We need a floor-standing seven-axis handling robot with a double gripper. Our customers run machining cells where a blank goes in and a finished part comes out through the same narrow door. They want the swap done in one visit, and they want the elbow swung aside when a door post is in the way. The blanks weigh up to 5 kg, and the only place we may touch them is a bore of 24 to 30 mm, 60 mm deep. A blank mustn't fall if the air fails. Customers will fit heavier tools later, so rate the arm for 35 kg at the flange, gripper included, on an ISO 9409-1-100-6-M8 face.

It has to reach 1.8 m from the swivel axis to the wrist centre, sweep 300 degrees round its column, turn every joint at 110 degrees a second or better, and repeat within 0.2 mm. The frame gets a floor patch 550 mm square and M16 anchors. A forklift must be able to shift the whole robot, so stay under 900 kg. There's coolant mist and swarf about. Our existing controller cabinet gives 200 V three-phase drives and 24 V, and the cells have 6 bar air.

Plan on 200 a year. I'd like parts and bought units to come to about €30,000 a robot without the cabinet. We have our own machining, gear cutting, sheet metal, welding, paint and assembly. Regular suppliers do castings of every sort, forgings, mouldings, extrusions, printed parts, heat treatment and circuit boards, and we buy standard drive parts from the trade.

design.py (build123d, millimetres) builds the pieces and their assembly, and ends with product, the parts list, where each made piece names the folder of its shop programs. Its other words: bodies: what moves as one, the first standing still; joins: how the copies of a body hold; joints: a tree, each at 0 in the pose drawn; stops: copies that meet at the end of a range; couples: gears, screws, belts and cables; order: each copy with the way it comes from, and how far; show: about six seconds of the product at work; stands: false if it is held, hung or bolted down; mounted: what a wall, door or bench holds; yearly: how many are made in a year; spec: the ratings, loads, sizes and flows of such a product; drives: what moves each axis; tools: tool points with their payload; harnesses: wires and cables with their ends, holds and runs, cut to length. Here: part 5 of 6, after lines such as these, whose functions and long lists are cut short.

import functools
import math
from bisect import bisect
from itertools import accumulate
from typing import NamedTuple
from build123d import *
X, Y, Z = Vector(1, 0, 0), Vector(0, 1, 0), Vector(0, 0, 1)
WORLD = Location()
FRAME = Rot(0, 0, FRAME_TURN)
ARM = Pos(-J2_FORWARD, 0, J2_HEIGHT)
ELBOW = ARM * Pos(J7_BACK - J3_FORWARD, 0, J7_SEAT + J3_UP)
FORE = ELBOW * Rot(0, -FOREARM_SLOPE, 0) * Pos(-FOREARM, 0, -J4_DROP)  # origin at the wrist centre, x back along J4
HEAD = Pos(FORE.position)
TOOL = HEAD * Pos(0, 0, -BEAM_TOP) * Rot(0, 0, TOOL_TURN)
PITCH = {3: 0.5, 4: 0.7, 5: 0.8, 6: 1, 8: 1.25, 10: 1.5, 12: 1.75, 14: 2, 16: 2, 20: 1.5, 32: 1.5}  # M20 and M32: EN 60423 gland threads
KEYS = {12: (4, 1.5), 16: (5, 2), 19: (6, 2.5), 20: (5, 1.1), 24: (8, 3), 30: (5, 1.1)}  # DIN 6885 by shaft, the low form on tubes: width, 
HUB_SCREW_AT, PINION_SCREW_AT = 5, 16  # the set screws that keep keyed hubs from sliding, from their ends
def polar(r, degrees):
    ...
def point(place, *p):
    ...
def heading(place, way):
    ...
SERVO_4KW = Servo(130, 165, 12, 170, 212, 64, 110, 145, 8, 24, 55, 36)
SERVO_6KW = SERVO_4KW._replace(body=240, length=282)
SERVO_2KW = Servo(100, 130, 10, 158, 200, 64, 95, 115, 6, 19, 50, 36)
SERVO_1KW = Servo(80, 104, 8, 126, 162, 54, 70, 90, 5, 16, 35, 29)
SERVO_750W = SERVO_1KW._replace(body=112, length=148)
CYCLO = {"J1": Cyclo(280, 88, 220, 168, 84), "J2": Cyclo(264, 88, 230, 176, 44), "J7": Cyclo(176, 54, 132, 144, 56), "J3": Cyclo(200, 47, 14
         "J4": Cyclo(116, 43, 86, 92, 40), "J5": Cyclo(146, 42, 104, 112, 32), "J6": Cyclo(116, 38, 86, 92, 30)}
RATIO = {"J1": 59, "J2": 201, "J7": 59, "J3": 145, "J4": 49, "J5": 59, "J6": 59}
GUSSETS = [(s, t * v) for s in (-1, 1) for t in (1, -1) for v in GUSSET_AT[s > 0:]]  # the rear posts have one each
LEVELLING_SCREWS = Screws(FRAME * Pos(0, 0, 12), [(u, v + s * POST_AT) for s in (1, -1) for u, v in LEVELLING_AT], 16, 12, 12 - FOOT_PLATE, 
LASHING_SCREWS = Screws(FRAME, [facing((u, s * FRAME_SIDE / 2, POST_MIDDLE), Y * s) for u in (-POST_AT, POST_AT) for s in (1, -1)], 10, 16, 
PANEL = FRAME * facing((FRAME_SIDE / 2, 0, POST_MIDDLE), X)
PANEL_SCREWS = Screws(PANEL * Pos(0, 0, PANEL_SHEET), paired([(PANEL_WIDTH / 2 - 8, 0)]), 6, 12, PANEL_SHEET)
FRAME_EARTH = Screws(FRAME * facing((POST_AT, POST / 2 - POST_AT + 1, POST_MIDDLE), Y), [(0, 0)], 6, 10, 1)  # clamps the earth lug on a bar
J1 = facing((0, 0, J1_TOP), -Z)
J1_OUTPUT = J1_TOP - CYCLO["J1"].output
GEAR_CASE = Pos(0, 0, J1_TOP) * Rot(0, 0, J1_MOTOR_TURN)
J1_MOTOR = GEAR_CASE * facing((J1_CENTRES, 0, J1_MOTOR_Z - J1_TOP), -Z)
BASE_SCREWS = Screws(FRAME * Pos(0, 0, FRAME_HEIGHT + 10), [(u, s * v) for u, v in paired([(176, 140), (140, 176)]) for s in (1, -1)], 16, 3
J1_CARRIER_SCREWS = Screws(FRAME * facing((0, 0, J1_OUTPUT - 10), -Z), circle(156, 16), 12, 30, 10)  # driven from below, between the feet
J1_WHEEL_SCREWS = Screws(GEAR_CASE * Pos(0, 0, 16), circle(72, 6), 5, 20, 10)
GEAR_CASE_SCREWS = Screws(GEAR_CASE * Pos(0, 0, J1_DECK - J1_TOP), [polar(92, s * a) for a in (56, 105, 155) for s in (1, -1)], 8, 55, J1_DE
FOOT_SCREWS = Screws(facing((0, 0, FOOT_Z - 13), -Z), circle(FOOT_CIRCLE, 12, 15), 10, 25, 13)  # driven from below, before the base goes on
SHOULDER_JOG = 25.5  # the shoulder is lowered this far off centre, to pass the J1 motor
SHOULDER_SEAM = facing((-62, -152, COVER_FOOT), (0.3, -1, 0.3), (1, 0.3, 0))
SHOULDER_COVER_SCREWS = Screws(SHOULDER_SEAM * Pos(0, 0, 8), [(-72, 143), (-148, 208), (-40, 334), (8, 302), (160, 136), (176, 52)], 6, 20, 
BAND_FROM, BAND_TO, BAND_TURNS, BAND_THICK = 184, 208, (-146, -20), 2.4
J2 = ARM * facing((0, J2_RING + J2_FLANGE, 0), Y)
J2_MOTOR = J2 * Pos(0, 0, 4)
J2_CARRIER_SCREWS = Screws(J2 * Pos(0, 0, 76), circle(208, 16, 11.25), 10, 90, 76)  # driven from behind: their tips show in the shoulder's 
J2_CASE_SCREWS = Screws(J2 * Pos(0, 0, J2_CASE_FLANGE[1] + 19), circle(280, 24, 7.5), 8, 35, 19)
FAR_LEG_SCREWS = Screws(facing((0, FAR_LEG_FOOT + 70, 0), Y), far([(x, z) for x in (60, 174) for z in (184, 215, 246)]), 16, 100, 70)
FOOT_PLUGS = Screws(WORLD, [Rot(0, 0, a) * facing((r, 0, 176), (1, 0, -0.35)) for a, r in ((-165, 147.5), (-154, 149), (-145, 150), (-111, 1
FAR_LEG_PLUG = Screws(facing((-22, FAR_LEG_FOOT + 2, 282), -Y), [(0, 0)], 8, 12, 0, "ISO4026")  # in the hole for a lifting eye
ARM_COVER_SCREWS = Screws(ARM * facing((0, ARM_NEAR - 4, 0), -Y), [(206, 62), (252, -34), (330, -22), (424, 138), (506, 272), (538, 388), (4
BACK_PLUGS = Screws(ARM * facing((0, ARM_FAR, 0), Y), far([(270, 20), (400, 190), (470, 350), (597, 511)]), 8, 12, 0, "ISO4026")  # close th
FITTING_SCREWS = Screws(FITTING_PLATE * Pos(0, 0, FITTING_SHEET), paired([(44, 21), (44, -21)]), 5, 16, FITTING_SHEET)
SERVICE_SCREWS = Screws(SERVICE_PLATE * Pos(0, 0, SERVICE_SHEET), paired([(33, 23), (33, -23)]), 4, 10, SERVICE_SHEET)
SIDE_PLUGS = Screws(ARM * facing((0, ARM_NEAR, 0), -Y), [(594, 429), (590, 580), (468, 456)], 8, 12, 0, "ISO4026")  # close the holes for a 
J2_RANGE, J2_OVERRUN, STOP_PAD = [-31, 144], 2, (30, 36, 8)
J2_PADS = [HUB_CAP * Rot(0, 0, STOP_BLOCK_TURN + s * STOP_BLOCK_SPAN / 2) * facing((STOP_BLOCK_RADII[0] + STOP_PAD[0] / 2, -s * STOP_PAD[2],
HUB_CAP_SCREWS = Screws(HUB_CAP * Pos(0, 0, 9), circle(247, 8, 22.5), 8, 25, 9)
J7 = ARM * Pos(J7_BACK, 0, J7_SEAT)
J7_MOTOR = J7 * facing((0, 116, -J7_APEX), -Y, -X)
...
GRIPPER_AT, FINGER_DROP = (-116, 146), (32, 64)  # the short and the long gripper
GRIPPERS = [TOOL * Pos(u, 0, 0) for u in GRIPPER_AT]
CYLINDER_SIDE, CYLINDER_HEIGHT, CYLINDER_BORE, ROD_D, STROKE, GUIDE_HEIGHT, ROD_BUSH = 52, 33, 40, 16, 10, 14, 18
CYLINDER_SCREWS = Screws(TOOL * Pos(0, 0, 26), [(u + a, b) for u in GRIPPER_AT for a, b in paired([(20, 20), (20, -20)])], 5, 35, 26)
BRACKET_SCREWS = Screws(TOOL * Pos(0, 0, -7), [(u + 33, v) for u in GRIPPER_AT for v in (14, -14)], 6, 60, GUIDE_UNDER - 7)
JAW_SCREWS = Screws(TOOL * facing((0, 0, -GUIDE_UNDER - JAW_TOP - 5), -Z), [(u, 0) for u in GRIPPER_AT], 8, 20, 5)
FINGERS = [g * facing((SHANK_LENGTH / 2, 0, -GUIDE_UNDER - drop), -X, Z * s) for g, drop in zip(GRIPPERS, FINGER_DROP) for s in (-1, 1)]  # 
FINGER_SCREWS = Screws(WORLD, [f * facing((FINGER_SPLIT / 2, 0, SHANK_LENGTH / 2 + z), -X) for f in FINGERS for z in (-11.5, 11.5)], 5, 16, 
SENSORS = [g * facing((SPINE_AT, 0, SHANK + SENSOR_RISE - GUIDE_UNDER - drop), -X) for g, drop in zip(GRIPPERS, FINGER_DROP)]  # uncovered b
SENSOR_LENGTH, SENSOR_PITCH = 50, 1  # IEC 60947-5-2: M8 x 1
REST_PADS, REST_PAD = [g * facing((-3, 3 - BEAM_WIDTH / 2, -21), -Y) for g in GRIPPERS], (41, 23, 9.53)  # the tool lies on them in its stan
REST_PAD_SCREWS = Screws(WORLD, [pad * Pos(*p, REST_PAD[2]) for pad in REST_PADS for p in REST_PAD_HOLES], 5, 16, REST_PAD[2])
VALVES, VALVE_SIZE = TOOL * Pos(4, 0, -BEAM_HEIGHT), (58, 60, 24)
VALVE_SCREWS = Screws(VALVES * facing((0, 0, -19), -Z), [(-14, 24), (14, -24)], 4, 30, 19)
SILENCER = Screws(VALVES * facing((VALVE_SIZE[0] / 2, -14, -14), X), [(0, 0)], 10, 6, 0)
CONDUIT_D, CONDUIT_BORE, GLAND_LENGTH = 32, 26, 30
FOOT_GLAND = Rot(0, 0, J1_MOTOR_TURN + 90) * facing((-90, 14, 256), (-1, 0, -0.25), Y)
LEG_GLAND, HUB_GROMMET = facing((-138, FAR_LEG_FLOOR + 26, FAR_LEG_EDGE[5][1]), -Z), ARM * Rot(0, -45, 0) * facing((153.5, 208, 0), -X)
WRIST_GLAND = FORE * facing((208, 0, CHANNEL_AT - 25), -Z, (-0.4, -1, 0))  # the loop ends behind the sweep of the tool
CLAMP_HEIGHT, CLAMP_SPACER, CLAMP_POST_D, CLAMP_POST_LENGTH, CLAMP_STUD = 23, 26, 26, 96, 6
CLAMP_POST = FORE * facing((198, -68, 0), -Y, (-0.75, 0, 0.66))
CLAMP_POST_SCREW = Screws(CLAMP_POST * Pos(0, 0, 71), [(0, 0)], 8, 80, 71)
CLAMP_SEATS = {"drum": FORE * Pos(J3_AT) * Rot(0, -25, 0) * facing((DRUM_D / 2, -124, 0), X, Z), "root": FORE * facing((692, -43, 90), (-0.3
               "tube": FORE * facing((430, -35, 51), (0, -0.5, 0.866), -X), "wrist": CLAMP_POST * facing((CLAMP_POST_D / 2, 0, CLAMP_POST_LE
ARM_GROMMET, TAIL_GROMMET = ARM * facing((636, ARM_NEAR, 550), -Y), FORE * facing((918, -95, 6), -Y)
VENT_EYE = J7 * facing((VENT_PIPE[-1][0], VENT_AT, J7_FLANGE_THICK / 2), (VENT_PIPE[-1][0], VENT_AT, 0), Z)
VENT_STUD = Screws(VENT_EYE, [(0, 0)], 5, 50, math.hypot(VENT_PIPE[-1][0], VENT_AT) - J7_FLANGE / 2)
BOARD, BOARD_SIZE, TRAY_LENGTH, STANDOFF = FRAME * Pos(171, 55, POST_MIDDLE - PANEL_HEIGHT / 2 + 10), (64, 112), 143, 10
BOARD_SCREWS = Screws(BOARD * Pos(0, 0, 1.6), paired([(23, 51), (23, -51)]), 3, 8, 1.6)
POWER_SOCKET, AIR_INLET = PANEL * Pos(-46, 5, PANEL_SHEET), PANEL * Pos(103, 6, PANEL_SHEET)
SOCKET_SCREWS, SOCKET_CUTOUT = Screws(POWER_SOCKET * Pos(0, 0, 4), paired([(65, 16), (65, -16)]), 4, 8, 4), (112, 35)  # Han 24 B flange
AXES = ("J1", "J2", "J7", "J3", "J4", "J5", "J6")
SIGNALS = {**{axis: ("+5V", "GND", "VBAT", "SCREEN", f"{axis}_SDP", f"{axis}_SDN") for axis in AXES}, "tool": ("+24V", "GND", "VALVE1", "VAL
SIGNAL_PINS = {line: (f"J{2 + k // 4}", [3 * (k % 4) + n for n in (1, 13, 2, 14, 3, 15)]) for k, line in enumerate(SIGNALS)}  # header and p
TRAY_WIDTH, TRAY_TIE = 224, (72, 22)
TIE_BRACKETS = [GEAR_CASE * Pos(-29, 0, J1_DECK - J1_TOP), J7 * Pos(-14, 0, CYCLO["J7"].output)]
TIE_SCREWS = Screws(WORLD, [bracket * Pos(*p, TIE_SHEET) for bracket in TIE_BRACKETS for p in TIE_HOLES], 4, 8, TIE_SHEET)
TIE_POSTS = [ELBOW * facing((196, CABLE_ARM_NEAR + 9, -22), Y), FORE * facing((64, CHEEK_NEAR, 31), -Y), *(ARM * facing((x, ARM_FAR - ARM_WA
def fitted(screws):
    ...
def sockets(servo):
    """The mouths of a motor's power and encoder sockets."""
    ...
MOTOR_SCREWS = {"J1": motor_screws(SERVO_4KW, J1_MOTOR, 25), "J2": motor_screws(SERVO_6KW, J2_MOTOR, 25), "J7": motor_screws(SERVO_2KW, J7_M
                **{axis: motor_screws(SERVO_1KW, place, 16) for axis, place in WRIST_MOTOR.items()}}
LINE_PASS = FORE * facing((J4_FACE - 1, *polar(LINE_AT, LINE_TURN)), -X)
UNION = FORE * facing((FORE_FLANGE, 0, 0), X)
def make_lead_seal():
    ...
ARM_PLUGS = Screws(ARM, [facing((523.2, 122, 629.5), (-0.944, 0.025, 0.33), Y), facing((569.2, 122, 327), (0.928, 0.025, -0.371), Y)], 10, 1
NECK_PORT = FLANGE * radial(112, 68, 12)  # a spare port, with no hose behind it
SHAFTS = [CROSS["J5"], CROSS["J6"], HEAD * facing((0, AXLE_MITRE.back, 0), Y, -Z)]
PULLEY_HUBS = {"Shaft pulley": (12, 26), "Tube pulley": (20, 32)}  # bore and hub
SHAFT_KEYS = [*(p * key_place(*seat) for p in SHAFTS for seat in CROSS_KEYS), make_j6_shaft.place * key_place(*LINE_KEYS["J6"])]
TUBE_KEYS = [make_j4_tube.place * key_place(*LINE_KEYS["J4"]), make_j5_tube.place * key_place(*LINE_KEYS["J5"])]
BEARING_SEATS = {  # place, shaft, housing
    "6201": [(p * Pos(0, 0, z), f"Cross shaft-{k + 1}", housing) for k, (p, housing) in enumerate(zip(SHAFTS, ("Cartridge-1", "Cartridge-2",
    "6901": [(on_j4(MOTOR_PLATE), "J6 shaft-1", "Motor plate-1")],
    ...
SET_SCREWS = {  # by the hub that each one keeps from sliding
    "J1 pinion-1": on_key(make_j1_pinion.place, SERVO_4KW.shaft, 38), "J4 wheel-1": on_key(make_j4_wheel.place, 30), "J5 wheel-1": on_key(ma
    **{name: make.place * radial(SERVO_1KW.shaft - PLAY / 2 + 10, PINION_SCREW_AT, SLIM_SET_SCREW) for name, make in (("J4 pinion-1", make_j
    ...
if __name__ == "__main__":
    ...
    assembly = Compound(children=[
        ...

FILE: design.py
        *fitted(KEEPER_SCREWS),  # Keeper screw
        *fitted(CARTRIDGE_SCREWS),  # Cartridge screw
        *fitted(NEAR_IDLER_SCREW),  # Near idler screw
        *fitted(FAR_IDLER_SCREW),  # Far idler screw
        *fitted(CHEEK_PLUG),  # Cheek plug
        *fitted(GREASE_PLUGS),  # Grease plug
        *fitted(CHEEK_SCREWS),  # Cheek screw
        *fitted(SIDE_COVER_SCREWS),  # Side cover screw
        *fitted(FAR_COVER_SCREWS),  # Far cover screw
        *fitted(J6_CASE_SCREWS),  # J6 case screw
        *fitted(STEM_SCREW),  # Stem screw
        *fitted(FLANGE_SCREWS),  # Flange screw
        *fitted(BUMPER_SCREWS),  # Bumper screw
        *fitted(ADAPTER_SCREWS),  # Adapter screw
        *fitted(SWIVEL_SCREWS),  # Swivel screw
        *fitted(BEAM_SCREWS),  # Beam screw
        *fitted(CYLINDER_SCREWS),  # Cylinder screw
        *fitted(BRACKET_SCREWS),  # Bracket screw
        *fitted(JAW_SCREWS),  # Jaw screw
        *fitted(FINGER_SCREWS),  # Finger screw
        *fitted(REST_PAD_SCREWS),  # Rest pad screw
        *fitted(VALVE_SCREWS),  # Valve screw
    ])

# ================================================================ the product
SCREWS = {
    "Levelling screw": LEVELLING_SCREWS, "Lashing screw": LASHING_SCREWS, "Panel screw": PANEL_SCREWS, "Frame earth stud": FRAME_EARTH, "Board screw": BOARD_SCREWS,
    "Socket screw": SOCKET_SCREWS, "Base screw": BASE_SCREWS, "J1 carrier screw": J1_CARRIER_SCREWS, "J1 wheel screw": J1_WHEEL_SCREWS, "Gear case screw": GEAR_CASE_SCREWS,
    "Tie screw": TIE_SCREWS, "J1 motor screw": MOTOR_SCREWS["J1"], "Foot screw": FOOT_SCREWS, "Foot plug": FOOT_PLUGS, "Far leg screw": FAR_LEG_SCREWS, "Far leg plug": FAR_LEG_PLUG,
    "Leg lid screw": LEG_LID_SCREWS, "Shoulder cover screw": SHOULDER_COVER_SCREWS, "J2 motor screw": MOTOR_SCREWS["J2"], "J2 case screw": J2_CASE_SCREWS,
    "J2 carrier screw": J2_CARRIER_SCREWS, "Hub cap screw": HUB_CAP_SCREWS, "Arm cover screw": ARM_COVER_SCREWS, "Fitting screw": FITTING_SCREWS, "Service screw": SERVICE_SCREWS,
    "Side plug": SIDE_PLUGS, "Arm plug": ARM_PLUGS, "Back plug": BACK_PLUGS, "J7 motor screw": MOTOR_SCREWS["J7"], "Motor cap screw": MOTOR_CAP_SCREWS, "J7 case screw": J7_CASE_SCREWS,
    "J7 carrier screw": J7_CARRIER_SCREWS, "J7 cap screw": J7_CAP_SCREWS, "Ring plug": RING_PLUGS, "J3 ring screw": J3_RING_SCREWS, "J3 carrier screw": J3_CARRIER_SCREWS,
    "Shield screw": SHIELD_SCREWS, "Brake screw": BRAKE_SCREWS, "Earth stud": EARTH_STUD, "Encoder screw": ENCODER_SCREWS, "Elbow cover screw": ELBOW_COVER_SCREWS,
    "Cable arm screw": CABLE_ARM_SCREWS, "Cable lid screw": CABLE_LID_SCREWS, "Plate screw": PLATE_SCREWS, "Gearbox screw": GEARBOX_SCREWS, "Gearbox plug": GEARBOX_PLUGS,
    "J4 motor screw": MOTOR_SCREWS["J4"], "J5 motor screw": MOTOR_SCREWS["J5"], "J6 motor screw": MOTOR_SCREWS["J6"], "Rear cover screw": REAR_COVER_SCREWS, "Wrist screw": WRIST_SCREWS,
    "J4 case screw": J4_CASE_SCREWS, "J4 carrier screw": J4_CARRIER_SCREWS, "Union screw": UNION_SCREWS, "Clamp post screw": CLAMP_POST_SCREW, "J5 ring screw": J5_RING_SCREWS,
    "J5 carrier screw": J5_CARRIER_SCREWS, "Keeper screw": KEEPER_SCREWS, "Cartridge screw": CARTRIDGE_SCREWS, "Near idler screw": NEAR_IDLER_SCREW, "Far idler screw": FAR_IDLER_SCREW,
    "Cheek plug": CHEEK_PLUG, "Grease plug": GREASE_PLUGS, "Cheek screw": CHEEK_SCREWS, "Side cover screw": SIDE_COVER_SCREWS, "Far cover screw": FAR_COVER_SCREWS,
    "J6 case screw": J6_CASE_SCREWS, "Stem screw": STEM_SCREW, "Flange screw": FLANGE_SCREWS, "Bumper screw": BUMPER_SCREWS, "Adapter screw": ADAPTER_SCREWS,
    "Swivel screw": SWIVEL_SCREWS, "Beam screw": BEAM_SCREWS, "Cylinder screw": CYLINDER_SCREWS, "Bracket screw": BRACKET_SCREWS, "Jaw screw": JAW_SCREWS, "Finger screw": FINGER_SCREWS,
    "Rest pad screw": REST_PAD_SCREWS, "Valve screw": VALVE_SCREWS}
COUNT = {**dict.fromkeys(("Foot", "Front post", "Rear post", "Side web", "Base dowel", "Arm grommet", "Wrist motor", "Steady bush", "Wrist belt", "Idler eccentric", "Cartridge", "Belt keeper", "Raised clamp", "Clamp spacer",
                          "Cylinder", "Rod guide", "Rod bush", "Rest pad", "Jaw sensor", "Sensor nut"), 2),
         **dict.fromkeys(("Standoff", "Port plug", "Gearbox dowel"), 4), "Gusset": len(GUSSETS), **{name: len(s.points) for name, s in SCREWS.items()}}
WHITE, BLACK, DARK, BRIGHT = "#eeeeec paint", "#1c1c1e paint", "#232325 paint", "aluminium"
STEEL, IRON, CAST, ALLOY, GEAR_STEEL = "mild steel S235", "ductile iron", "aluminium A356", "aluminium 6061-T6", "alloy steel 42CrMo4"
BACK = heading(FORE, X)


def copies(*names):
    """Copies by name; a piece's name stands for all of its copies."""
    return [copy for name in names for copy in ([name] if name[0] == "@" or name.rpartition("-")[2].isdigit() else [f"{name}-{k + 1}" for k in range(COUNT.get(name, 1))])]


def listed(vector):
    return [round(v, 4) + 0.0 for v in vector]


def made(material, finish, *names):
    return {name: {"folder": name.lower().replace(" ", "_"), "material": material, "finish": finish} for name in names}


def bought(name, finish, grams, material="steel", **more):
    return {"bought": name, "finish": finish, "material": material, "grams": grams, **more}


def stud(d, length, start=0.0, pitch=None):
    return [{"male": True, "d": d, "pitch": pitch or PITCH[d], "from": [0, 0, -start], "to": [0, 0, -length]}]


def tapped_for(place, *sets):
    """The threads of a bought unit that these screws go into."""
    return [{"male": False, "d": s.size, "pitch": PITCH[s.size], "from": listed(point(place.inverse() * p, 0, 0, -s.grip)), "to": listed(point(place.inverse() * p, 0, 0, -s.length - 2 * PITCH[s.size]))}
            for s in sets for p in s.places]


def reducer(axis, place, torque, moment, kg, case=(), carrier=(), shaft=(), paint="steel", shares=(0.52, 0.45, 0.03)):
    name = f"cycloidal reducer {CYCLO[axis].case} mm, {RATIO[axis]}:1, {torque} N m rated and {2.5 * torque:.0f} for starts and stops, with seals and an output bearing for {moment} N m"
    return {f"{axis} reducer {part}": bought(name, finish, round(1000 * kg * share), threads=tapped_for(place, *sets))
            for part, finish, share, sets in zip(("case", "carrier", "input"), (paint, "steel", "steel"), shares, (case, carrier, shaft))}


def servo(case, rotor, rating, brake, kg):
    name = f"AC servo motor 200 V {rating}, with 24 V brake {brake} N m and absolute encoder"
    return {case: bought(name, BLACK, round(750 * kg)), rotor: bought(name, "steel", round(250 * kg))}


def hub_thread(bore, hub, z):
    return [{"male": False, "d": 4, "pitch": PITCH[4], "from": [hub / 2, 0, z], "to": [bore / 2 + KEYS[bore][1], 0, z]}]


def stock_bevel(gear, keyed):
    name = f"hardened bevel gear m{gear.module} z{gear.teeth}, bore {gear.bore}{' with keyway' * keyed}, mounting distance {gear.back}"
    name += f", hub 60 HRC and ground to {gear.hub} h6" * (gear == J7_PINION)
    return {"bought": name, "finish": "blackened steel", "material": "steel", "threads": hub_thread(gear.bore, gear.hub, 7 - gear.back) if keyed else []}


def body(*names):
    """These copies, with the bearing rings and set screws that sit on them."""
    own = copies(*names)
    return own + [ring for ring, seat, _ in RING_FITS if seat in own] + [f"Set screw-{k + 1}" for k, hub in enumerate(SET_SCREWS) if hub in own]


def hinge(name, on, moves, place, axis=Z, span=None):
    return {"name": name, "type": "hinge", "on": on, "moves": moves, "at": listed(place.position), "axis": listed(heading(place, axis)), **({"range": span} if span else {})}


def spindle(name, on, place, axis=Z):
    return hinge(name, on, name, place, axis)


def geared(follows, drive, ratio, *between):
    return {"follows": follows, "drive": drive, "ratio": ratio, "between": copies(*between)}


def reduced(axis, follows, way=-1, output="carrier"):
    """way is 1 where the reducer's case is the member that moves; output is the member that doesn't carry the motor."""
    return {**geared(follows, axis, way * RATIO[axis], f"{axis} reducer input", f"{axis} reducer {output}"), "unit": True}


def belted(follows, drive, belt, *between):
    return {"follows": follows, "drive": drive, "between": copies(*between), "belt": belt}


def put(way, travel, *names):
    return {"put": copies(*names), "from": listed(heading(way, Z) if isinstance(way, Location) else way), "travel": travel}


def group(name, first, *steps):
    return {"group": name, "steps": [{"put": copies(*first)}, *steps]}


def screw(name, only=slice(None), sunk=1):
    return put(SCREWS[name].places[only][0], SCREWS[name].length + sunk, *copies(name)[only])


def one_by_one(name):
    return [screw(name, slice(k, k + 1)) for k in range(COUNT[name])]


def moved(name, *path):
    """A step whose way in has several straight moves, given from its place outward."""
    return {"put": copies(name), "path": [listed(move) for move in path]}


def set_screw(hub, reach):
    return put(SET_SCREWS[hub], reach, f"Set screw-{list(SET_SCREWS).index(hub) + 1}")


def hub_on(way, travel, hub, reach=8):
    return put(way, travel, hub), set_screw(hub, reach)


def shaft_key(k):
    return put(SHAFT_KEYS[k - 1], 6, f"Shaft key-{k}")


def rings(code, k=1):
    return f"{code} inner ring-{k}", f"{code} outer ring-{k}"


def unit(axis):
    return [f"{axis} reducer {part}" for part in ("case", "carrier", "input")]


def cartridge(k, mitre, *more):
    out = heading(SHAFTS[k - 1], Z)
    return [group(f"cross shaft {k}", [f"Cross shaft-{k}"], shaft_key(2 * k - 1), *hub_on(-out, 40, mitre), put(out, 65, *rings("6201", 2 * k - 1))),
            group(f"cartridge {k}", [f"Cartridge-{k}"], put(-out, 60, f"@cross shaft {k}"), put(out, 40, *rings("6201", 2 * k)), *more),
            put(out, 80, f"@cartridge {k}")]


def belt_on(k, out, idler_screw):
    """The belt goes on slack; then its idler is turned in until it is taut, and clamped."""
    return [put(out, 20, f"Wrist belt-{k}"), put(out, 5, f"Belt keeper-{k}"), screw("Keeper screw", slice(k - 1, k)), put(out, 25, f"Idler eccentric-{k}", f"Idler roller-{k}"), screw(idler_screw)]


def finger_half(k):
    out = -heading(FINGERS[k - 1], X)
    return [put(out, 15, f"Finger-{k}"), screw("Finger screw", slice(2 * k - 2, 2 * k))]


def gripper(k, name):
    back = -heading(SENSORS[0], Z)
    return [group(f"guide {k}", [f"Rod guide-{k}"], put(-Z, 14, f"Rod bush-{k}")), put(-Z, 30, f"@guide {k}"), put(-Z, 10, f"{name} jaw"), screw("Jaw screw", slice(k - 1, k), 40), *finger_half(2 * k),
            group(f"bracket {k}", [f"{name} bracket"], *finger_half(2 * k - 1), put(back, SENSOR_LENGTH, f"Jaw sensor-{k}"), put(back, 30, f"Sensor nut-{k}")),
            put(back, 140, f"@bracket {k}"), screw("Bracket screw", slice(2 * k - 2, 2 * k))]


def finger_parts(*halves):
    return [f"{name}-{n}" for k in halves for name, n in (("Finger", k), ("Finger screw", 2 * k - 1), ("Finger screw", 2 * k))]


RING_FITS = [[ring, seat, "press"] for code, seats in BEARING_SEATS.items() for k, (_, *on) in enumerate(seats) for ring, seat in zip(rings(code, k + 1), on)]
POSTS = copies("Front post", "Rear post")
WELDS = [*([post, other] for k, post in enumerate(POSTS) for other in (f"Foot-{k % 2 + 1}", f"Side web-{k % 2 + 1}", "Top plate-1")),
         *([f"Gusset-{k + 1}", other] for k, (s, v) in enumerate(GUSSETS) for other in (f"Foot-{1 + (v < 0)}", POSTS[1 + s + (v < 0)])), ["Cross web-1", "Side web-1"], ["Cross web-1", "Side web-2"]]
PRESSED = [*([standoff, "Connector panel-1"] for standoff in copies("Standoff")), *([dowel, "Top plate-1"] for dowel in copies("Base dowel")), *([dowel, "Wrist gearbox-1"] for dowel in copies("Gearbox dowel")),
           *([f"Dowel-{k}", f"{seat}-1"] for k, seat in enumerate(("Forearm", "Forearm", "Tool flange", "J1 reducer case", "J7 reducer carrier"), 1)), *map(list, zip(copies("Rod bush"), copies("Rod guide"))),
           ["J1 stop-1", "Base-1"], ["J1 sleeve-1", "J1 reducer carrier-1"], ["J2 sleeve-1", "Far leg-1"], ["J7 sleeve-1", "J7 cap-1"], ["J3 sleeve-1", "Cable arm-1"], ["J5 sleeve-1", "Head-1"], ["J7 wheel-1", "J7 reducer input-1"], ["Needle bearing-1", "Lower arm-1"],
           ["J1 lip seal-1", "Gear case-1"], ["J7 lip seal-1", "J7 reducer input-1"], ["J4 lip seal-1", "Gearbox lid-1"], ["Stem seal-1", "Tool flange-1"], ["Lead seal-1", "J5 sleeve-1"], ["Top plug-1", "Forearm-1"],
           *([grommet, "Lower arm-1"] for grommet in copies("Arm grommet")), ["Tail grommet-1", "Rear cover-1"]]  # the grommets snap in by a lip
GLUED = [["J1 buffer-1", "J1 stop-1"], ["Stop pad-1", "Far leg-1"], ["Stop pad-2", "Far leg-1"], ["Stop pad-3", "Elbow housing-1"],
         ["Band-1", "Shoulder-1"], ["Vent pipe-1", "J7 cap-1"], ["Relief valve-1", "Vent pipe-1"], ["J3 stator-1", "Elbow housing-1"], ["J3 rotor-1", "Rotor shaft-1"],
         ["J3 encoder disc-1", "Rotor shaft-1"], *([bush, "J6 shaft-1"] for bush in copies("Steady bush"))]

ORDER = [
    group("frame", ["Foot"], put(Z, 20, *POSTS), put(Z, 60, "Side web"), put(Z, 60, "Cross web"), put(Z, 60, "Gusset"), put(Z, 20, "Top plate"), *one_by_one("Lashing screw"), put(Z, 20, "Base dowel"), screw("Levelling screw"),
          group("base", ["Base"], put(Z, 40, "J1 stop"), put(Z, 30, "J1 buffer")), put(Z, 60, "@base"), screw("Base screw")),
    # J1: the shoulder, then the base on its frame, are bolted to the reducer from below
    group("J1 drive", ["J1 motor", "J1 rotor"], *hub_on(-Z, 45, "J1 pinion-1")),
    group("turret", unit("J1"), put(-Z, 140, "J1 sleeve"), put(Z, 45, "J1 wheel"), screw("J1 wheel screw"), put(Z, 50, "Gear case"), screw("Gear case screw"), put(Z, 40, "J1 lip seal"), put(Z, 10, "Grease nipple-1"),
          screw("Grease plug", slice(6, 7)), put(Z, 10, "Tie bracket-1"), screw("Tie screw", slice(2)), put(Z, 10, "J1 O-ring"), put(Z, 70, "@J1 drive"), screw("J1 motor screw"), put(Z, 10, "Dowel-4"),
          moved("Shoulder", Z * 9, heading(GEAR_CASE, X) * SHOULDER_JOG, Z * 340), screw("Foot screw", sunk=14), put(-Z, 100, "@frame"), screw("J1 carrier screw", sunk=J1_OUTPUT)),
    {"put": ["@turret"]}, put(FOOT_GLAND, 14, "Conduit gland-1"), *one_by_one("Foot plug"),
    # J2
    group("lower arm", ["Lower arm"], put(Y, 160, *unit("J2")), screw("J2 case screw"), put(ARM_GROMMET, 14, "Arm grommet-1"), put(HUB_GROMMET, 14, "Arm grommet-2"), *one_by_one("Arm plug"), screw("Back plug"), screw("Side plug"),
          put(-Y, 150, "Tie post-3", "Tie post-4"), put(Y, 180, "Needle bearing")),
    moved("@lower arm", Y * 20, Z * 300), screw("J2 carrier screw"), put(-Y, 340, "J2 motor", "J2 rotor"), screw("J2 motor screw", sunk=260), put(Y, 70, "Hub cap"), screw("Hub cap screw"), put(Y, 20, *rings("6012")),
    group("far leg", ["Far leg"], put(-Y, 40, "J2 sleeve"), put(LEG_GLAND, 14, "Conduit gland-2"), screw("Far leg plug"), *(put(pad, 10, f"Stop pad-{k}") for k, pad in enumerate(J2_PADS, 1))),
    put(Y, 45, "@far leg"), screw("Far leg screw"),
    # J7: the elbow is bolted on through the gear room, before the motor and the cap shut it
    group("J7 gear", unit("J7"), put(-Z, 20, "J7 wheel"), put(Z, 15, "J7 lip seal"), put(Z, 10, "Dowel-5"), put(Z, 10, "Tie bracket-2"), screw("Tie screw", slice(2, 4))), put(Z, 90, "@J7 gear"), screw("J7 case screw"),
    group("J3 spindle", ["Rotor shaft"], put(-Y, 105, "J3 rotor"), put(-Y, 55, *rings("6003")), put(Y, 55, *rings("6004")), put(heading(SHIELD, X), 8, "Key")),
    group("elbow", ["Elbow housing"], put(-Y, 70, "J3 stator"), put(-Y, 125, "@J3 spindle"), put(-Y, 45, "Wave washer"), put(-Y, 55, "End shield"), screw("Shield screw"), put(Z, 10, "Stop pad-3")),
    put(Z, 75, "@elbow"), screw("J7 carrier screw", sunk=62), group("J7 drive", ["J7 motor", "J7 rotor"], *hub_on(-Y, 40, "J7 pinion-1")), put(Y, 210, "@J7 drive"), screw("J7 motor screw"),
    group("J7 tube", ["J7 cap"], put(Z, 30, "J7 sleeve")), put(-Z, 110, "@J7 tube"), screw("J7 cap screw"), put(VENT_EYE, 16, "Vent eye"), put(-Z, 80, "Vent pipe"), put(Z, 8, "Relief valve"), *one_by_one("Grease plug")[:2], *one_by_one("Ring plug"),
    # J3
    group("upper arm", ["Forearm"], put(-Y, 10, "Root drum"), put(-Y, 55, *unit("J3")), screw("J3 carrier screw"), put(Y, 17, *rings("6908")), put(-BACK, 12, "Dowel-1", "Dowel-2")),
    put(Y, 38, "@upper arm"), screw("J3 ring screw"), screw("Earth stud"), put(-Y, 40, "J3 brake", "J3 brake disc"), screw("Brake screw"), put(-Y, 15, "J3 encoder", "J3 encoder disc"), screw("Encoder screw"),
    group("cable arm", ["Cable arm"], put(Y, 85, "J3 sleeve"), put(Y, 70, "Tie post-1")), put(Y, 45, "@cable arm"), screw("Cable arm screw"),
    # the wrist's motors and their gearbox, built up as a cassette
    group("J6 line", ["J6 shaft"], put(-BACK, 450, "Steady bush-2"), put(-BACK, 270, "Steady bush-1"), put(BACK, 40, "Thrust washer"), shaft_key(7), *hub_on(BACK, 32, "J6 wheel-1"), put(BACK, 10, *rings("6901"))),
    group("J5 line", ["J5 tube"], put(BACK, 30, *rings("6804")), put(TUBE_KEYS[1], 5, "Tube key-2"), *hub_on(BACK, 25, "J5 wheel-1")),
    group("lid", ["Gearbox lid"], put(BACK, 40, "J4 lip seal"), put(GEARBOX_NIPPLE, 10, "Grease nipple-2")), group("J4 stage", ["J4 pinion"], put(BACK, 70, *rings("6805"))),
    group("J4 line", ["J4 tube"], put(BACK, 50, "@lid"), moved("Tube key-1", heading(TUBE_KEYS[0], Z) * 5, BACK * 40), *hub_on(BACK, 40, "J4 wheel-1", 55), screw("Gearbox plug", slice(1)), put(BACK, 10, *rings("6806"))),
    group("gearbox", ["Wrist gearbox"], put(-BACK, 8, *copies("Gearbox dowel")[:2]), put(BACK, 8, *copies("Gearbox dowel")[2:])),
    group("cassette", ["Motor plate"], put(-BACK, 50, "@J6 line"), put(BACK, 40, "Wrist motor-1", "Wrist rotor-1"), screw("J4 motor screw"), put(BACK, 200, "Wrist motor-2", "Wrist rotor-2"), screw("J5 motor screw"),
          put(BACK, 200, "J6 motor", "J6 rotor"), screw("J6 motor screw"), *hub_on(-BACK, 25, "J6 pinion-1"), *hub_on(-BACK, 25, "J5 pinion-1"), put(-BACK, 630, "@J5 line"),
          put(-BACK, 660, "@gearbox"), put(-BACK, 70, "@J4 stage"), set_screw("J4 pinion-1", 20), screw("Gearbox plug", slice(1, 2)), put(-BACK, 590, "@J4 line"), screw("Gearbox screw", sunk=18)),
    put(BACK, 770, "@cassette"), screw("Plate screw", sunk=150), put(BACK, 170, "Long tie post"), put(TOP_PLUG, 10, "Top plug"),
    # the connector panel takes the ends of the harness, which is laid by now
    group("panel", ["Connector panel"], put(-Z, 12, "Standoff"), put(-heading(PANEL, Z), 130, "Battery board"), screw("Board screw"), put(PANEL, 20, "Power socket"), screw("Socket screw"), put(PANEL, 12, "Air fitting-1"),
          put(-heading(PANEL, Z), 10, "Fitting nut")),
    moved("Frame earth stud", heading(FRAME, Y) * 12, heading(FRAME, X) * 120), put(PANEL, TRAY_LENGTH + 5, "@panel"), screw("Panel screw"),
    # wrist: it slides onto the three shafts, whose ends stand out of the forearm
    group("head", ["Head"], group("axle", ["Cross shaft-3"], shaft_key(5), *hub_on(-Y, 40, "Axle mitre-1"), put(Y, 65, *rings("6201", 5))), put(-Y, 175, "@axle"), put(Y, 40, *rings("6201", 6)),
          put(-Y, 50, "J5 sleeve"), put(-Y, 85, *unit("J5")), screw("J5 carrier screw"), *hub_on(-Y, 30, "Tube pulley-1"),
          group("J6 gear", unit("J6"), *hub_on(Z, 25, "Head mitre-1")), put(-Z, 80, "@J6 gear"), screw("J6 case screw"), put(Y, 40, *rings("6808", 2)), *one_by_one("Grease plug")[4:6]),
    group("wrist", ["Wrist body"], group("J6 bevel", ["J6 driver"], put(-BACK, 10, *rings("6803"))), put(BACK, 85, "@J6 bevel"),
          group("J5 gear", ["J5 driver"], put(BACK, 10, *rings("6808", 1)), put(-BACK, 15, *rings("6801"))), put(BACK, 40, "@J5 gear"),
          *cartridge(1, "J5 mitre-1", shaft_key(2), *hub_on(-Y, 30, "Shaft pulley-1")), *cartridge(2, "J6 mitre-1"), screw("Cartridge screw", sunk=16), put(Y, 200, "@head"), screw("J5 ring screw"),
          put(Y, 45, "Far cheek"), screw("Cheek screw"), screw("Cheek plug"), shaft_key(4), *hub_on(Y, 30, "Shaft pulley-2"), shaft_key(6), *hub_on(Y, 30, "Shaft pulley-3"),
          *belt_on(1, -Y, "Near idler screw"), put(Y, 10, "Idler spacer"), *belt_on(2, Y, "Far idler screw"),
          put(Y, 40, "Far cover"), screw("Far cover screw"), *one_by_one("Grease plug")[2:4], put(-Y, 10, "Tie post-2"),
          put(BACK, 10, *unit("J4")), screw("J4 carrier screw"), put(BACK, 75, "J4 housing"), screw("J4 case screw"), put(BACK, 45, "Union stator", "Union rotor"), screw("Union screw"), put(WRIST_GLAND, 12, "Conduit elbow")),
    put(-BACK, 200, "@wrist"), *({"put": copies("Wrist screw")[k::2], "path": [listed(BACK * -40), listed(Y * out)]} for k, out in enumerate((90, -90))),
    # tool
    group("flange", ["Tool flange"], put(Z, 10, "Bumper ring"), screw("Bumper screw"), put(-Z, 12, "Dowel-3"), put(-Z, 15, "Stem seal")), put(-Z, 42, "@flange"), screw("Flange screw"),
    put(-Z, 12, "Tool adapter"), screw("Adapter screw"), put(-Z, 245, "Swivel stem", "Swivel body"), screw("Swivel screw"), screw("Stem screw"), put(-Y, 85, "Lead seal"),
    group("gripper", ["Beam"], put(Z, 70, "Cylinder-1", "Piston-1"), put(Z, 70, "Cylinder-2", "Piston-2"), screw("Cylinder screw"), put(REST_PADS[0], 5, "Rest pad"), screw("Rest pad screw"), *gripper(1, "Short"), *gripper(2, "Long")),
    put(-Z, 12, "Gripper neck"), put(NECK_PORT, 10, "Port washer"), put(NECK_PORT, 12, "Air fitting-2"), put(-Z, 40, "@gripper"), screw("Beam screw"), put(-Z, 10, "Valve block"), screw("Valve screw"), put(SILENCER.seat, 8, "Silencer"),
    # covers, once the harnesses are in
    put(-Y, 40, "Side cover"), screw("Side cover screw", sunk=60), put(CLAMP_POST, 10, "Clamp post"), screw("Clamp post screw"),
    *(step for k, (low, high) in enumerate((("drum", "root"), ("tube", "wrist")), 1) for step in
      (put(CLAMP_SEATS[low], 8, f"Conduit clamp-{k}"), put(CLAMP_SEATS[high], 8, f"Clamp spacer-{k}"), put(CLAMP_SEATS[high], 34, f"Raised clamp-{k}"))),
    group("tail", ["Rear cover"], put(-Y, 10, "Tail grommet")), put(BACK, 70, "@tail"), screw("Rear cover screw"),
    put(Y, 10, "Cable lid"), screw("Cable lid screw"), put(-Y, 50, "Elbow cover"), screw("Elbow cover screw"), put(Y, 95, "Motor cap"), screw("Motor cap screw"), put(Y, 10, "Leg lid"), screw("Leg lid screw"),
    put(-Y, 10, "Fitting plate"), screw("Fitting screw"), put(-Y, 10, "Port plug"), put(-Y, 10, "Service plate"), screw("Service screw"), put(-Y, 10, "Arm cover"), screw("Arm cover screw", sunk=300),
    put(SHOULDER_SEAM, 140, "Shoulder cover"), screw("Shoulder cover screw", sunk=120), put(Vector(polar(1, sum(BAND_TURNS) / 2)), 80, "Band")]

# ================================================================ wiring
# The controller stands in a cabinet of its own and is left out; its stop button cuts the drives and drops the brakes.
# Rails, all from the controller: through the power socket, 200 V three-phase from one servo amplifier an axis (J1 20 A, J2 31 A, J7 and J3 11 A, J4 and J5 5.7 A, J6 4.4 A,
# three times that for seconds) and 24 V from one brake output an axis (0.4 to 0.9 A); through the board's D-sub, 5 V 0.6 A (from the converter that comes with the robot for the cabinet's rail) and one serial pair for each encoder,
# and 24 V 0.2 A, two valve outputs and two sensor inputs for the gripper. The board's 3.6 V cell, behind a diode and a resistor, keeps the encoders' counts. Air, 6 bar, comes in beside the sockets.
# Each encoder cable has twisted pairs; its screen's drain wire takes a pin at both ends, and the board joins it to the D-sub's shell and, through its screws, to the earthed frame.
# Harness "Arm" reaches all motors, brakes and encoders. It crosses the joints as loose torsion-grade wires, which twist one by one, and lies in conduit or a sleeve wherever it is outside.
# "Tool" plugs into it under the rear cover and ends in the J4 slip ring; "Ring" and "Swivel" run on to the J6 swivel, and "Gripper" from there to the valves.
MOTOR_WIRES = {"J1": ("AWG10", 20, 0.9), "J2": ("10 mm2", 31, 0.9), "J7": ("AWG14", 11, 0.7), "J3": ("AWG14", 11, 0.7), "J4": ("AWG18", 5.7, 0.4), "J5": ("AWG18", 5.7, 0.4), "J6": ("AWG18", 4.4, 0.4)}  # size, motor and brake amps
MODULES = {"heavy": (-27, 40, 10, ("J1", "J2")), "medium": (9, 16, 4, ("J7", "J3")), "light": (27, 10, 2.5, ("J4", "J5", "J6")), "brakes": (45, 10, 2.5, ())}  # of the power socket: place, amps, mm2, motors
PLUGGED = {"J1": ("J1 motor-1", J1_MOTOR, SERVO_4KW), "J2": ("J2 motor-1", J2_MOTOR, SERVO_6KW), "J7": ("J7 motor-1", J7_MOTOR, SERVO_2KW),
           "J4": ("Wrist motor-1", WRIST_MOTOR["J4"], SERVO_1KW), "J5": ("Wrist motor-2", WRIST_MOTOR["J5"], SERVO_1KW), "J6": ("J6 motor-1", WRIST_MOTOR["J6"], SERVO_750W)}
CORES = ("red", "black", "orange", "grey", "blue", "white")
CONDUIT = f"conduit {CONDUIT_BORE}"


def via(place, *points):
    return [listed(point(place, *p)) for p in points]


def end(on, by, place, at=(0, 0, 0), out=Z, **more):
    return {"on": on, "by": by, "at": via(place, at)[0], "out": listed(heading(place, out)), **more}


def hold(place, at, along, **by):
    return {"at": via(place, at)[0], "along": listed(heading(place, along).normalized()), **by}

def motor_ends(axis):
    on, place, motor = PLUGGED[axis]
    plugs = ({130: "Powerpole 2x3", 100: "Mega-Fit 2x3", 80: "Mini-Fit 2x3"}[motor.square], "Micro-Fit 2x3")
    ends = {f"{axis} {use}": end(on, by, place * socket, row=listed(heading(place * socket, X)), keyed="axis label and lead length", fitted_in_place=True)
            for use, by, socket in zip(("motor", "encoder"), plugs, sockets(motor))}
    if motor == SERVO_6KW:  # it has spring terminals for its heavy wires
        box = place * sockets(motor)[0]
        ends[f"{axis} motor"] = end(on, "spring", box, pins={str(k + 1): via(box, (6.5 * (k % 3 - 1), 6.5 * (k // 3 - 0.5), 0))[0] for k in range(6)})
    return ends


def motor_wires(k, axis):
    gauge, amps, brake = MOTOR_WIRES[axis]
    module, first = next((name, 4 * motors.index(axis)) for name, (*_, motors) in MODULES.items() if axis in motors)
    pins = [*(f"{module}.{first + n}" for n in (1, 2, 3, 4)), *(f"brakes.{2 * k + n}" for n in (1, 2))]
    lines = [("U", gauge, "red", amps), ("V", gauge, "white", amps), ("W", gauge, "black", amps), ("PE", gauge, "green-yellow", 0), ("BRAKE", "AWG20", "brown", brake), ("BRAKE_RETURN", "AWG20", "blue", brake)]
    apart = {4: "J3 earth", 5: "J3 brake.1", 6: "J3 brake.2"} if axis == "J3" else {}
    return [[net if net == "PE" else f"{axis}_{net}", pin, apart.get(n, f"{axis} motor.{n}"), f"{size} PTFE flex {colour}", load]
            for n, (pin, (net, size, colour, load)) in enumerate(zip(pins, lines), 1)]


def signal_cable(line, start, finish, pins=range(1, 7)):
    kind = {"kind": "6x0.08 robot cable", "d": 3.4} if line == "tool" else {"kind": "3x2x0.14 screened robot cable", "d": 4}
    return {**kind, "from": start, "to": finish, "cores": [[net, str(pin), str(n), colour, 0.1] for n, (net, pin, colour) in enumerate(zip(SIGNALS[line], pins, CORES), 1)]}


def hose(start, finish):
    return {"kind": "PU hose 4x2.5", "d": 4, "from": start, "to": finish}


def lead(name, after, first, last, way, cable, holds=None):
    """A harness of one cable or hose."""
    return {"name": name, "after": after, "ends": {"a": first, "b": last}, "holds": holds or {}, "runs": [["a", *way, "b"]], "cables": [cable]}


def braided(*way):
    return {"via": list(way), "cover": "braid"}


def branches(start, axis, motor, encoder):
    return [{"via": [start, motor, f"{axis} motor"], "cover": "tape"}, [start, encoder, f"{axis} encoder"]]


def tool_plugs(way):
    """The plug pair and the hose coupling that join the tool's lines to the arm's, behind the J6 motor."""
    back = MOTOR_PLATE + MOTOR_PLATE_THICK + SERVO_750W.length + 3.5
    return {name: end("J6 motor-1", by, FORE, (back, 0, z), Y * way, fitted_in_place=True, **({"mates": f"Arm.{name}"} if way < 0 else {})) for name, by, z in (("tool", "Micro-Fit 2x3", 42), ("tool air", "fitting", 56))}


ARM_HARNESS = {
    "name": "Arm", "after": "Long tie post-1",
    "ends": {**{name: end("Connector panel-1", "heavy-duty", POWER_SOCKET, (x, -6, -16), -Z, drawn="Power socket-1", amps=amps, mm2=mm2, fitted_in_place=True) for name, (x, amps, mm2, _) in MODULES.items()},
             "frame earth": end("Frame earth stud-1", "ring M6", FRAME_EARTH.seat, (0, 0, -FRAME_EARTH.grip), -X, row=listed(heading(FRAME_EARTH.seat, Z))),
             "air": end("Air fitting-1", "fitting", AIR_INLET, (0, 0, -10), -Z),
             **{f"header {ref}": {"board": "Battery board-1", "ref": ref, "keyed": "label and lead length", "fitted_in_place": True} for ref in ("J2", "J3")},
             **{name: plug for axis in PLUGGED for name, plug in motor_ends(axis).items()}, **tool_plugs(1),
             "J3 motor": end("J3 stator-1", "lead", SHIELD, (STATOR_D / 2, 0, -42), X), "J3 brake": end("J3 brake-1", "JST VH 2", SHIELD, (BRAKE_D / 2, 0, 10), X),
             "J3 encoder": end("J3 encoder-1", "JST GH 6", SHIELD, (ENCODER_D / 2, 0, BRAKE_LENGTH + 4), X),
             "J3 earth": end("Earth stud-1", "ring M4", SHIELD, (*EARTH_STUD.points[0], 0), X, row=listed(heading(SHIELD, Z)))},
    "holds": {"tray": hold(FRAME, (*TRAY_TIE, 27), (-1, 0.3, 0.15), tie="Connector panel-1"), "turret": hold(TIE_BRACKETS[0], (15, 0, 32), Z, tie="Tie bracket-1"),
              "shoulder": hold(WORLD, (-100, -24, 414), (-1, -0.15, 0)),
              "foot gland": hold(FOOT_GLAND, (0, 0, 20), Z, by="Conduit gland-1"), "leg gland": hold(LEG_GLAND, (0, 0, 20), -Z, by="Conduit gland-2"),
              **{f"arm {k}": hold(TIE_POSTS[k + 1], (9, -9, 16), (1, 1, 0), tie=f"Tie post-{k + 2}") for k in (1, 2)},
              "elbow": hold(TIE_BRACKETS[1], (9, 0, 28), Z, tie="Tie bracket-2", after="Tie screw-3"), "leg": hold(SHIELD, (122, 0, -56), (-0.85, 0, 0.5)),
              "far leg": hold(TIE_POSTS[0], (7, -7, 19), (-1, -1, 0), tie="Tie post-1"), "forearm": hold(FORE, (874, 58, 57), X, tie="Long tie post-1")},
    "runs": [*([name, length, "tray"] for name, length in zip((*MODULES, "air", "frame earth", "header J2", "header J3"), (170, 145, 135, 130, 165, 200, 63, 90))),
             ["tray", 330, *via(FRAME, (22, 38, 27), (-22, 30, 29), (-26, 2, 42), (-4, -2, 64)), [0, 0, 90], [0, 0, 180], "turret"],
             braided("turret", 290, [2, 2, 300], [2, 2, 385], [-25, -14, 414], "shoulder"), *branches("shoulder", "J2", 228, 243),
             {"via": ["shoulder", 146, [-140, -30, 412], [-162, -60, 410], [-136, -89, 408], "J1 motor"], "cover": "tape"}, ["shoulder", 142, [-130, -29, 418], [-151, -58, 426], [-126, -86, 432], "J1 encoder"],
             braided("turret", 145, [-18, 28, 272], "foot gland"),
             {"via": ["foot gland", 405, [-132, 108, 240], [-158, 190, 255], [-145, 272, 315], "leg gland"], "cover": CONDUIT},
             ["leg gland", 645, *via(ARM, (100, 316, -15), (45, 332, 0), (0, 280, 0), (0, 225, 0), (32, 198, 32), (80, 208, 80), (116, 207, 116), (200, 175, 142)), "arm 1"], braided("arm 1", 310, "arm 2"),
             *({"via": ["arm 2", length, *via(J7_MOTOR, (52, 75, -45), (43, 43, -80), (43, 43, -140)), f"J7 {use}"], **cover} for use, length, cover in (("motor", 370, {"cover": "ties"}), ("encoder", 400, {}))),
             {"via": ["arm 2", 575, *via(ARM, (612, 162, 515), (636, 120, 550), (636, 76, 550), (615, 15, 565), (605, 0, 610)), "elbow"], "cover": "sleeve"},
             braided("elbow", 282, *via(ELBOW, (206, -20, -112), *LEG_WAY[1:3]), "leg"), ["leg", 70, "J3 motor"],
             *(["leg", length, *via(SHIELD, (80, 0, -8)), f"J3 {use}"] for use, length in (("brake", 110), ("encoder", 140), ("earth", 100))),
             braided("elbow", 240, *via(ELBOW, (212, 40, -104), (214, 115, -98), (218, 150, -65)), "far leg"),
             ["far leg", 405, *via(ELBOW, (130, 155, 14), (40, 168, 0), (0, 115, 0)), *via(FORE, (803, 72, 42)), "forearm"],
             *branches("forearm", "J4", 105, 115), *branches("forearm", "J5", 66, 80), *branches("forearm", "J6", 58, 70), ["forearm", 80, "tool"], ["forearm", 85, "tool air"]],
    "wires": [*(wire for k, axis in enumerate(AXES) for wire in motor_wires(k, axis)), ["PE", "heavy.9", "frame earth", "10 mm2 PTFE flex green-yellow", 0]],
    "cables": [*(signal_cable(line, f"header {ref}", line if line == "tool" else f"{line} encoder", pins) for line, (ref, pins) in SIGNAL_PINS.items()), hose("air", "tool air")]}

TOOL_HARNESS = {  # the slip ring's own leads, drawn out through the conduit elbow before the wrist goes on
    "name": "Tool", "after": "@wrist",
    "ends": {**tool_plugs(-1), **{name: end("Union stator-1", "lead", UNION, (x, -UNION_D / 2, 28), -Y) for name, x in (("ring", 7), ("ring air", -7))}},
    "holds": {"tail": hold(FORE, (922, -58, 24), (0, -1, -0.6)),
              **{name: hold(CLAMP_SEATS[name], (0, 0, CLAMP_HEIGHT + up), X, by=clamp, after=clamp) for name, up, clamp in
                 (("drum", 0, "Conduit clamp-1"), ("root", CLAMP_SPACER, "Raised clamp-1"), ("tube", 0, "Conduit clamp-2"), ("wrist", CLAMP_SPACER, "Raised clamp-2"))},
              "wrist gland": hold(WRIST_GLAND, (25, 0, 26), -X, by="Conduit elbow-1"), "channel": hold(FORE, (260, 0, CHANNEL_AT), X)},
    "runs": [["tool", 56, "tail"], ["tool air", 70, "tail"], ["tail", 145, *via(FORE, (918, -90, 6), (925, -122, 30)), "drum"],
             {"via": ["drum", 281, *via(FORE, (860, -124, 148), (790, -112, 160), (735, -86, 143)), "root", 256, *via(FORE, (580, -58, 92)), "tube", 315, *via(FORE, (300, -74, 72), (251, -108, 66)), "wrist", 332,
                      *via(FORE, (110, -164, -15), (102, -152, -72), (130, -110, -114), (176, -60, -127)), "wrist gland"], "cover": CONDUIT},
             ["wrist gland", 105, *via(FORE, (208, 0, CHANNEL_AT - 20)), "channel"], ["channel", 43, "ring"], ["channel", 43, "ring air"]],
    "cables": [signal_cable("tool", "tool", "ring"), hose("tool air", "ring air")]}


def wrist_leads(name, s, by, cable, lengths):
    """The leads that the two slip rings come with, plugged together under the side cover."""
    def joint(way, **more):
        return {"on": "Wrist body-1", "by": by, "at": via(FORE, (100, CHEEK_NEAR - 3.5, 35 + 4 * s))[0], "out": listed(BACK * way), "fitted_in_place": True, **more}
    holds = {"cheek": hold(TIE_POSTS[1], (0, 6, 13 + 3 * s), -X, tie="Tie post-2"), "seal": hold(make_lead_seal.place, (s * LEAD_AT, 0, 4), -Z, by="Lead seal-1")}
    return [lead(f"Ring {name}", "Lead seal-1", end("Union rotor-1", "lead", LINE_PASS, (0, 2.5 * s, 8)), joint(1), [lengths[0], *via(FORE, (172, -22, 29), (140, -80, 36))], cable),
            lead(f"Swivel {name}", "Lead seal-1", joint(-1, mates=f"Ring {name}.b"), end("Swivel stem-1", "lead", HEAD, (s * LEAD_AT, -STEM_FLAT - LEAD_AT, STEM_STEP), Z),
                 [lengths[1], "cheek", lengths[2], *via(FORE, (20, -132, 18), (0, -110, 0)), "seal", 42], cable, holds)]


def gripper_leads(k):
    """Two hoses from the valve block to a cylinder, along the beam's far side, and the cable of its sensor."""
    s, u, back = 2 * k - 1, GRIPPER_AT[k], BEAM_WIDTH / 2
    sensor = end(f"Jaw sensor-{k + 1}", "lead", SENSORS[k], (0, 0, -SENSOR_LENGTH), -Z)
    cable = {"kind": "3x0.08 cable", "d": 2.6, "from": "a", "to": "b", "cores": [[net, str(n), str(n), colour, 0.02] for n, (net, colour) in enumerate((("+24V", "brown"), ("GND", "blue"), (f"JAW{k + 1}", "black")), 1)]}
    return [*(lead(f"Hose {2 * k + n + 1}", "Valve screw-1", end("Valve block-1", "fitting", VALVES, (s * (22 - 12 * n), VALVE_SIZE[1] / 2, -12), Y), end(f"Cylinder-{k + 1}", "fitting", GRIPPERS[k], (0, CYLINDER_SIDE / 2, z), Y),
                   [145 + 20 * k + 25 * n, *via(TOOL, (u / 2, back + 22, z - 30))], hose("a", "b")) for n, z in enumerate((7, 27))),
            lead(f"Sensor {k + 1}", "Valve screw-1", end("Valve block-1", "screw", VALVES, (s * 12, 12 * k, -VALVE_SIZE[2]), -Z), sensor, [(46, 275)[k], *via(TOOL, *[(70, 36, -62), (u, 36, -66), (u + 84, 24, -100)] * k)], cable)]


HARNESSES = [ARM_HARNESS, TOOL_HARNESS, *wrist_leads("cable", 1, "JST GH 6", signal_cable("tool", "a", "b"), (150, 37, 180)), *wrist_leads("hose", -1, "fitting", hose("a", "b"), (158, 39, 185)),
             *gripper_leads(0), *gripper_leads(1),
             *(lead(name, "Valve screw-1", end("Swivel body-1", "lead", FLANGE, (5 * s, 0, ADAPTER_HEIGHT + 4)), end("Valve block-1", by, VALVES, (s * VALVE_SIZE[0] / 2, 0, -8), X * s),
                    [160, *via(TOOL, (5 * s, 0, 0), (30 * s, 0, -20), (4 + 46 * s, 0, -34))], cable)
               for name, by, s, cable in (("Gripper", "JST GH 6", -1, signal_cable("tool", "a", "b")), ("Gripper air", "fitting", 1, hose("a", "b"))))]

product = {
    "name": "Seven-axis handling robot, 35 kg, with double gripper",
    "yearly": 200,
    "pieces": {
        **made(STEEL, BLACK, "Foot", "Front post", "Rear post", "Side web", "Cross web", "Gusset", "Top plate", "Connector panel"), **made(STEEL, "zinc steel", "Tie bracket", "Belt keeper"),
        **made(IRON, WHITE, "Base", "Gear case", "Shoulder", "Shoulder cover", "Far leg", "Lower arm", "Arm cover", "Hub cap", "Elbow housing", "Cable arm"),
        **made(CAST, WHITE, "Motor cap", "Elbow cover", "Forearm", "Rear cover", "J4 housing", "Wrist body", "Side cover", "Far cover"),
        **made(STEEL, WHITE, "Leg lid", "Fitting plate", "Service plate", "Cable lid", "Root drum"),
        **made(ALLOY, WHITE, "Far cheek", "Head", "Tool flange", "Tool adapter", "Gripper neck", "Clamp post"),
        **made(ALLOY, BRIGHT, "End shield", "Motor plate", "Wrist gearbox", "Gearbox lid", "Cartridge", "Short bracket", "Long bracket", "Short jaw", "Long jaw"),
        **made(ALLOY, DARK, "Beam", "Rod guide", "Clamp spacer"), **made(STEEL, DARK, "J7 cap", "Rest pad"),
        **made("steel C45", "blackened steel", "J1 sleeve", "J2 sleeve", "J7 sleeve", "J3 sleeve", "J5 sleeve"), **made(GEAR_STEEL, "blackened steel", "J1 stop"), **made(GEAR_STEEL, "nickel", "Finger"),
        **made(GEAR_STEEL, "steel", *(f"{axis} {gear}" for axis in ("J1", *PINION) for gear in ("wheel", "pinion")), "Rotor shaft", "J4 tube", "J5 tube", "J6 shaft", "Cross shaft"),
        **made("stainless steel 304", "stainless steel", "Vent pipe"), **made("acetal (POM)", "#5c5d60 plastic", "Bumper ring"), **made("PA12", "#2a2a2c plastic", "Band"), **made("FR4", "green plastic", "Battery board"),
        # The main axes take the sizes, masses and ratings of the RV-155C, RV-380N and RV-100N classes
        **reducer("J1", J1, 1470, 7000, 39, [GEAR_CASE_SCREWS], [J1_CARRIER_SCREWS], [J1_WHEEL_SCREWS], WHITE), **reducer("J2", J2, 3430, 7000, 39, [HUB_CAP_SCREWS], [MOTOR_SCREWS["J2"]], paint=WHITE, shares=(0.27, 0.71, 0.02)),
        **reducer("J7", J7, 1000, 2700, 11, [VENT_STUD], [TIE_SCREWS._replace(points=TIE_SCREWS.points[2:])], paint=WHITE), **reducer("J3", J3, 1000, 2700, 11, [J3_RING_SCREWS]),
        **reducer("J4", J4, 160, 700, 3.3, [J4_CASE_SCREWS]), **reducer("J5", J5, 160, 880, 4.7, [J5_RING_SCREWS]), **reducer("J6", J6, 100, 700, 2.9, carrier=[FLANGE_SCREWS]),
        **servo("J1 motor", "J1 rotor", "4 kW 12.7 N m", 16, 14), **servo("J2 motor", "J2 rotor", "6 kW 19.1 N m, 6000 rpm at most", 25, 20), **servo("J7 motor", "J7 rotor", "2 kW 6.4 N m", 10, 6.8),
        **servo("Wrist motor", "Wrist rotor", "1 kW 3.2 N m", 3.2, 3.7), **servo("J6 motor", "J6 rotor", "750 W 2.4 N m", 3.2, 3.1),
        "J3 stator": bought("frameless servo motor 115 mm, 200 V 7.7 N m", "copper", 1650), "J3 rotor": bought("frameless servo motor 115 mm, 200 V 7.7 N m", "steel", 990),
        "J3 brake": bought("spring-applied brake 84 mm, 24 V 12 N m", "zinc steel", 750, threads=tapped_for(SHIELD, ENCODER_SCREWS)), "J3 brake disc": bought("spring-applied brake 84 mm, 24 V 12 N m", "steel", 70),
        "J3 encoder": bought("absolute kit encoder 44 mm, 5 V", "black plastic", 35, "ABS"), "J3 encoder disc": bought("absolute kit encoder 44 mm, 5 V", "steel", 15),
        **{ring[:-2]: {"bought": f"BEARING {code}", "finish": "steel", "material": "steel"} for code in BEARING_SEATS for ring in rings(code)},
        **{name: stock_bevel(gear, f"{name}-1" in SET_SCREWS) for name, gear in
           (("J7 wheel", J7_WHEEL), ("J7 pinion", J7_PINION), ("J5 driver", J5_DRIVER), ("J5 mitre", J5_MITRE), ("J6 driver", J6_DRIVER), ("J6 mitre", J6_MITRE), ("Axle mitre", AXLE_MITRE), ("Head mitre", HEAD_MITRE))},
        "Wrist belt": bought("toothed belt 5MGT, 410 long, 15 wide", "black rubber", 25, "rubber"), "Idler spacer": bought("spacer 6.4 x 20 x 8", "zinc steel", 17),
        **{name: bought(f"steel pulley 5MGT, {PULLEY_TEETH} teeth, bore {bore} with keyway", "blackened steel", 250 - 3 * bore, threads=hub_thread(bore, hub, HUB_SCREW_AT)) for name, (bore, hub) in PULLEY_HUBS.items()},
        **{name: bought("eccentric belt tensioner, roller 32 on sealed ball bearings", "steel", 50) for name in ("Idler eccentric", "Idler roller")},
        "Steady bush": bought("plain bearing bush 1/2 x 9/16 x 3/4 inch", "bronze", 5, "phosphor bronze"), "Rod bush": bought("wrapped bush ISO 3547 16 x 18 x 12, PTFE-lined", "bronze", 5, "phosphor bronze"),
        "Thrust washer": bought("sintered bronze thrust washer 1/2 x 1 x 3/16 inch", "bronze", 12, "phosphor bronze"),
        "Needle bearing": bought(f"drawn cup needle bearing DIN 618 HK 3012, {J7_PINION.hub} x {NEEDLE_D} x {NEEDLE_WIDTH}", "steel", 23),
        "Wave washer": bought("wave washer for ball bearings {} x {} x {}, free height {}, 98 N at {}".format(*WAVE_WASHER, WAVE_FREE, WAVE_FITTED), "blackened steel", 1, "spring steel", flexible=True),
        "Stop pad": bought("polyurethane buffer pad {} x {} x {}, 90 Shore A".format(*STOP_PAD), "black rubber", 10, "rubber"),
        "Union stator": bought("through-bore slip ring, bore 44, 6 circuits 24 V 2 A and 1 air way", BRIGHT, 230, "aluminium"), "Union rotor": bought("through-bore slip ring, bore 44, 6 circuits 24 V 2 A and 1 air way", BRIGHT, 520, "aluminium"),
        "Swivel stem": bought("slip ring swivel, 6 circuits 24 V 2 A and 1 air way", "steel", 190, threads=tapped_for(HEAD, STEM_SCREW)), "Swivel body": bought("slip ring swivel, 6 circuits 24 V 2 A and 1 air way", BRIGHT, 150, "aluminium"),
        "Cylinder": bought("compact air cylinder 40 x 10", DARK, 190, "aluminium"), "Piston": bought("compact air cylinder 40 x 10", "chrome", 150, threads=tapped_for(GRIPPERS[0], JAW_SCREWS)[:1]),
        "Valve block": bought("valve block, two 5/2 solenoid valves 24 V 1 W, pilot-operated check valves in all outlets", "black plastic", 190, "aluminium", threads=tapped_for(VALVES, SILENCER)),
        "Silencer": bought("sintered exhaust silencer M10", "brass", 12, "brass", threads=stud(SILENCER.size, SILENCER.length)),
        "Jaw sensor": bought("inductive sensor M8 x 1 PNP 24 V, flush, range 2 mm on all metals", "nickel", 18, "brass", threads=stud(8, SENSOR_LENGTH, 0.5, SENSOR_PITCH)),
        "Sensor nut": bought("thin nut ISO 8675 M8 x 1", "nickel", 3, "brass", threads=[{**thread, "male": False} for thread in stud(8, -4, pitch=SENSOR_PITCH)]),
        "Power socket": bought("heavy-duty panel socket, size 24 B, six modules: three of 3 x 40 A, 8 x 16 A, 12 x 10 A and 17 x 10 A", "grey paint", 320, "aluminium"),
        "Air fitting": bought("push-in bulkhead fitting M10 for 4 mm hose", "brass", 16, "brass", threads=stud(10, 10)), "Fitting nut": {"bought": "ISO4035 M10"}, "Port plug": bought("blanking plug M10", "brass", 12, "brass", threads=stud(10, 6)),
        "Port washer": bought("sealing washer 10 x 29 x 2", "black plastic", 1, "PA6"), "Grease nipple": bought("grease nipple DIN 71412 M8", "zinc steel", 5, threads=stud(8, 6)),
        "Conduit gland": bought("conduit gland M32", "black plastic", 24, "PA6", threads=stud(32, 12)), "Conduit elbow": bought("conduit elbow gland M20", "black plastic", 28, "PA6", threads=stud(20, 9)),
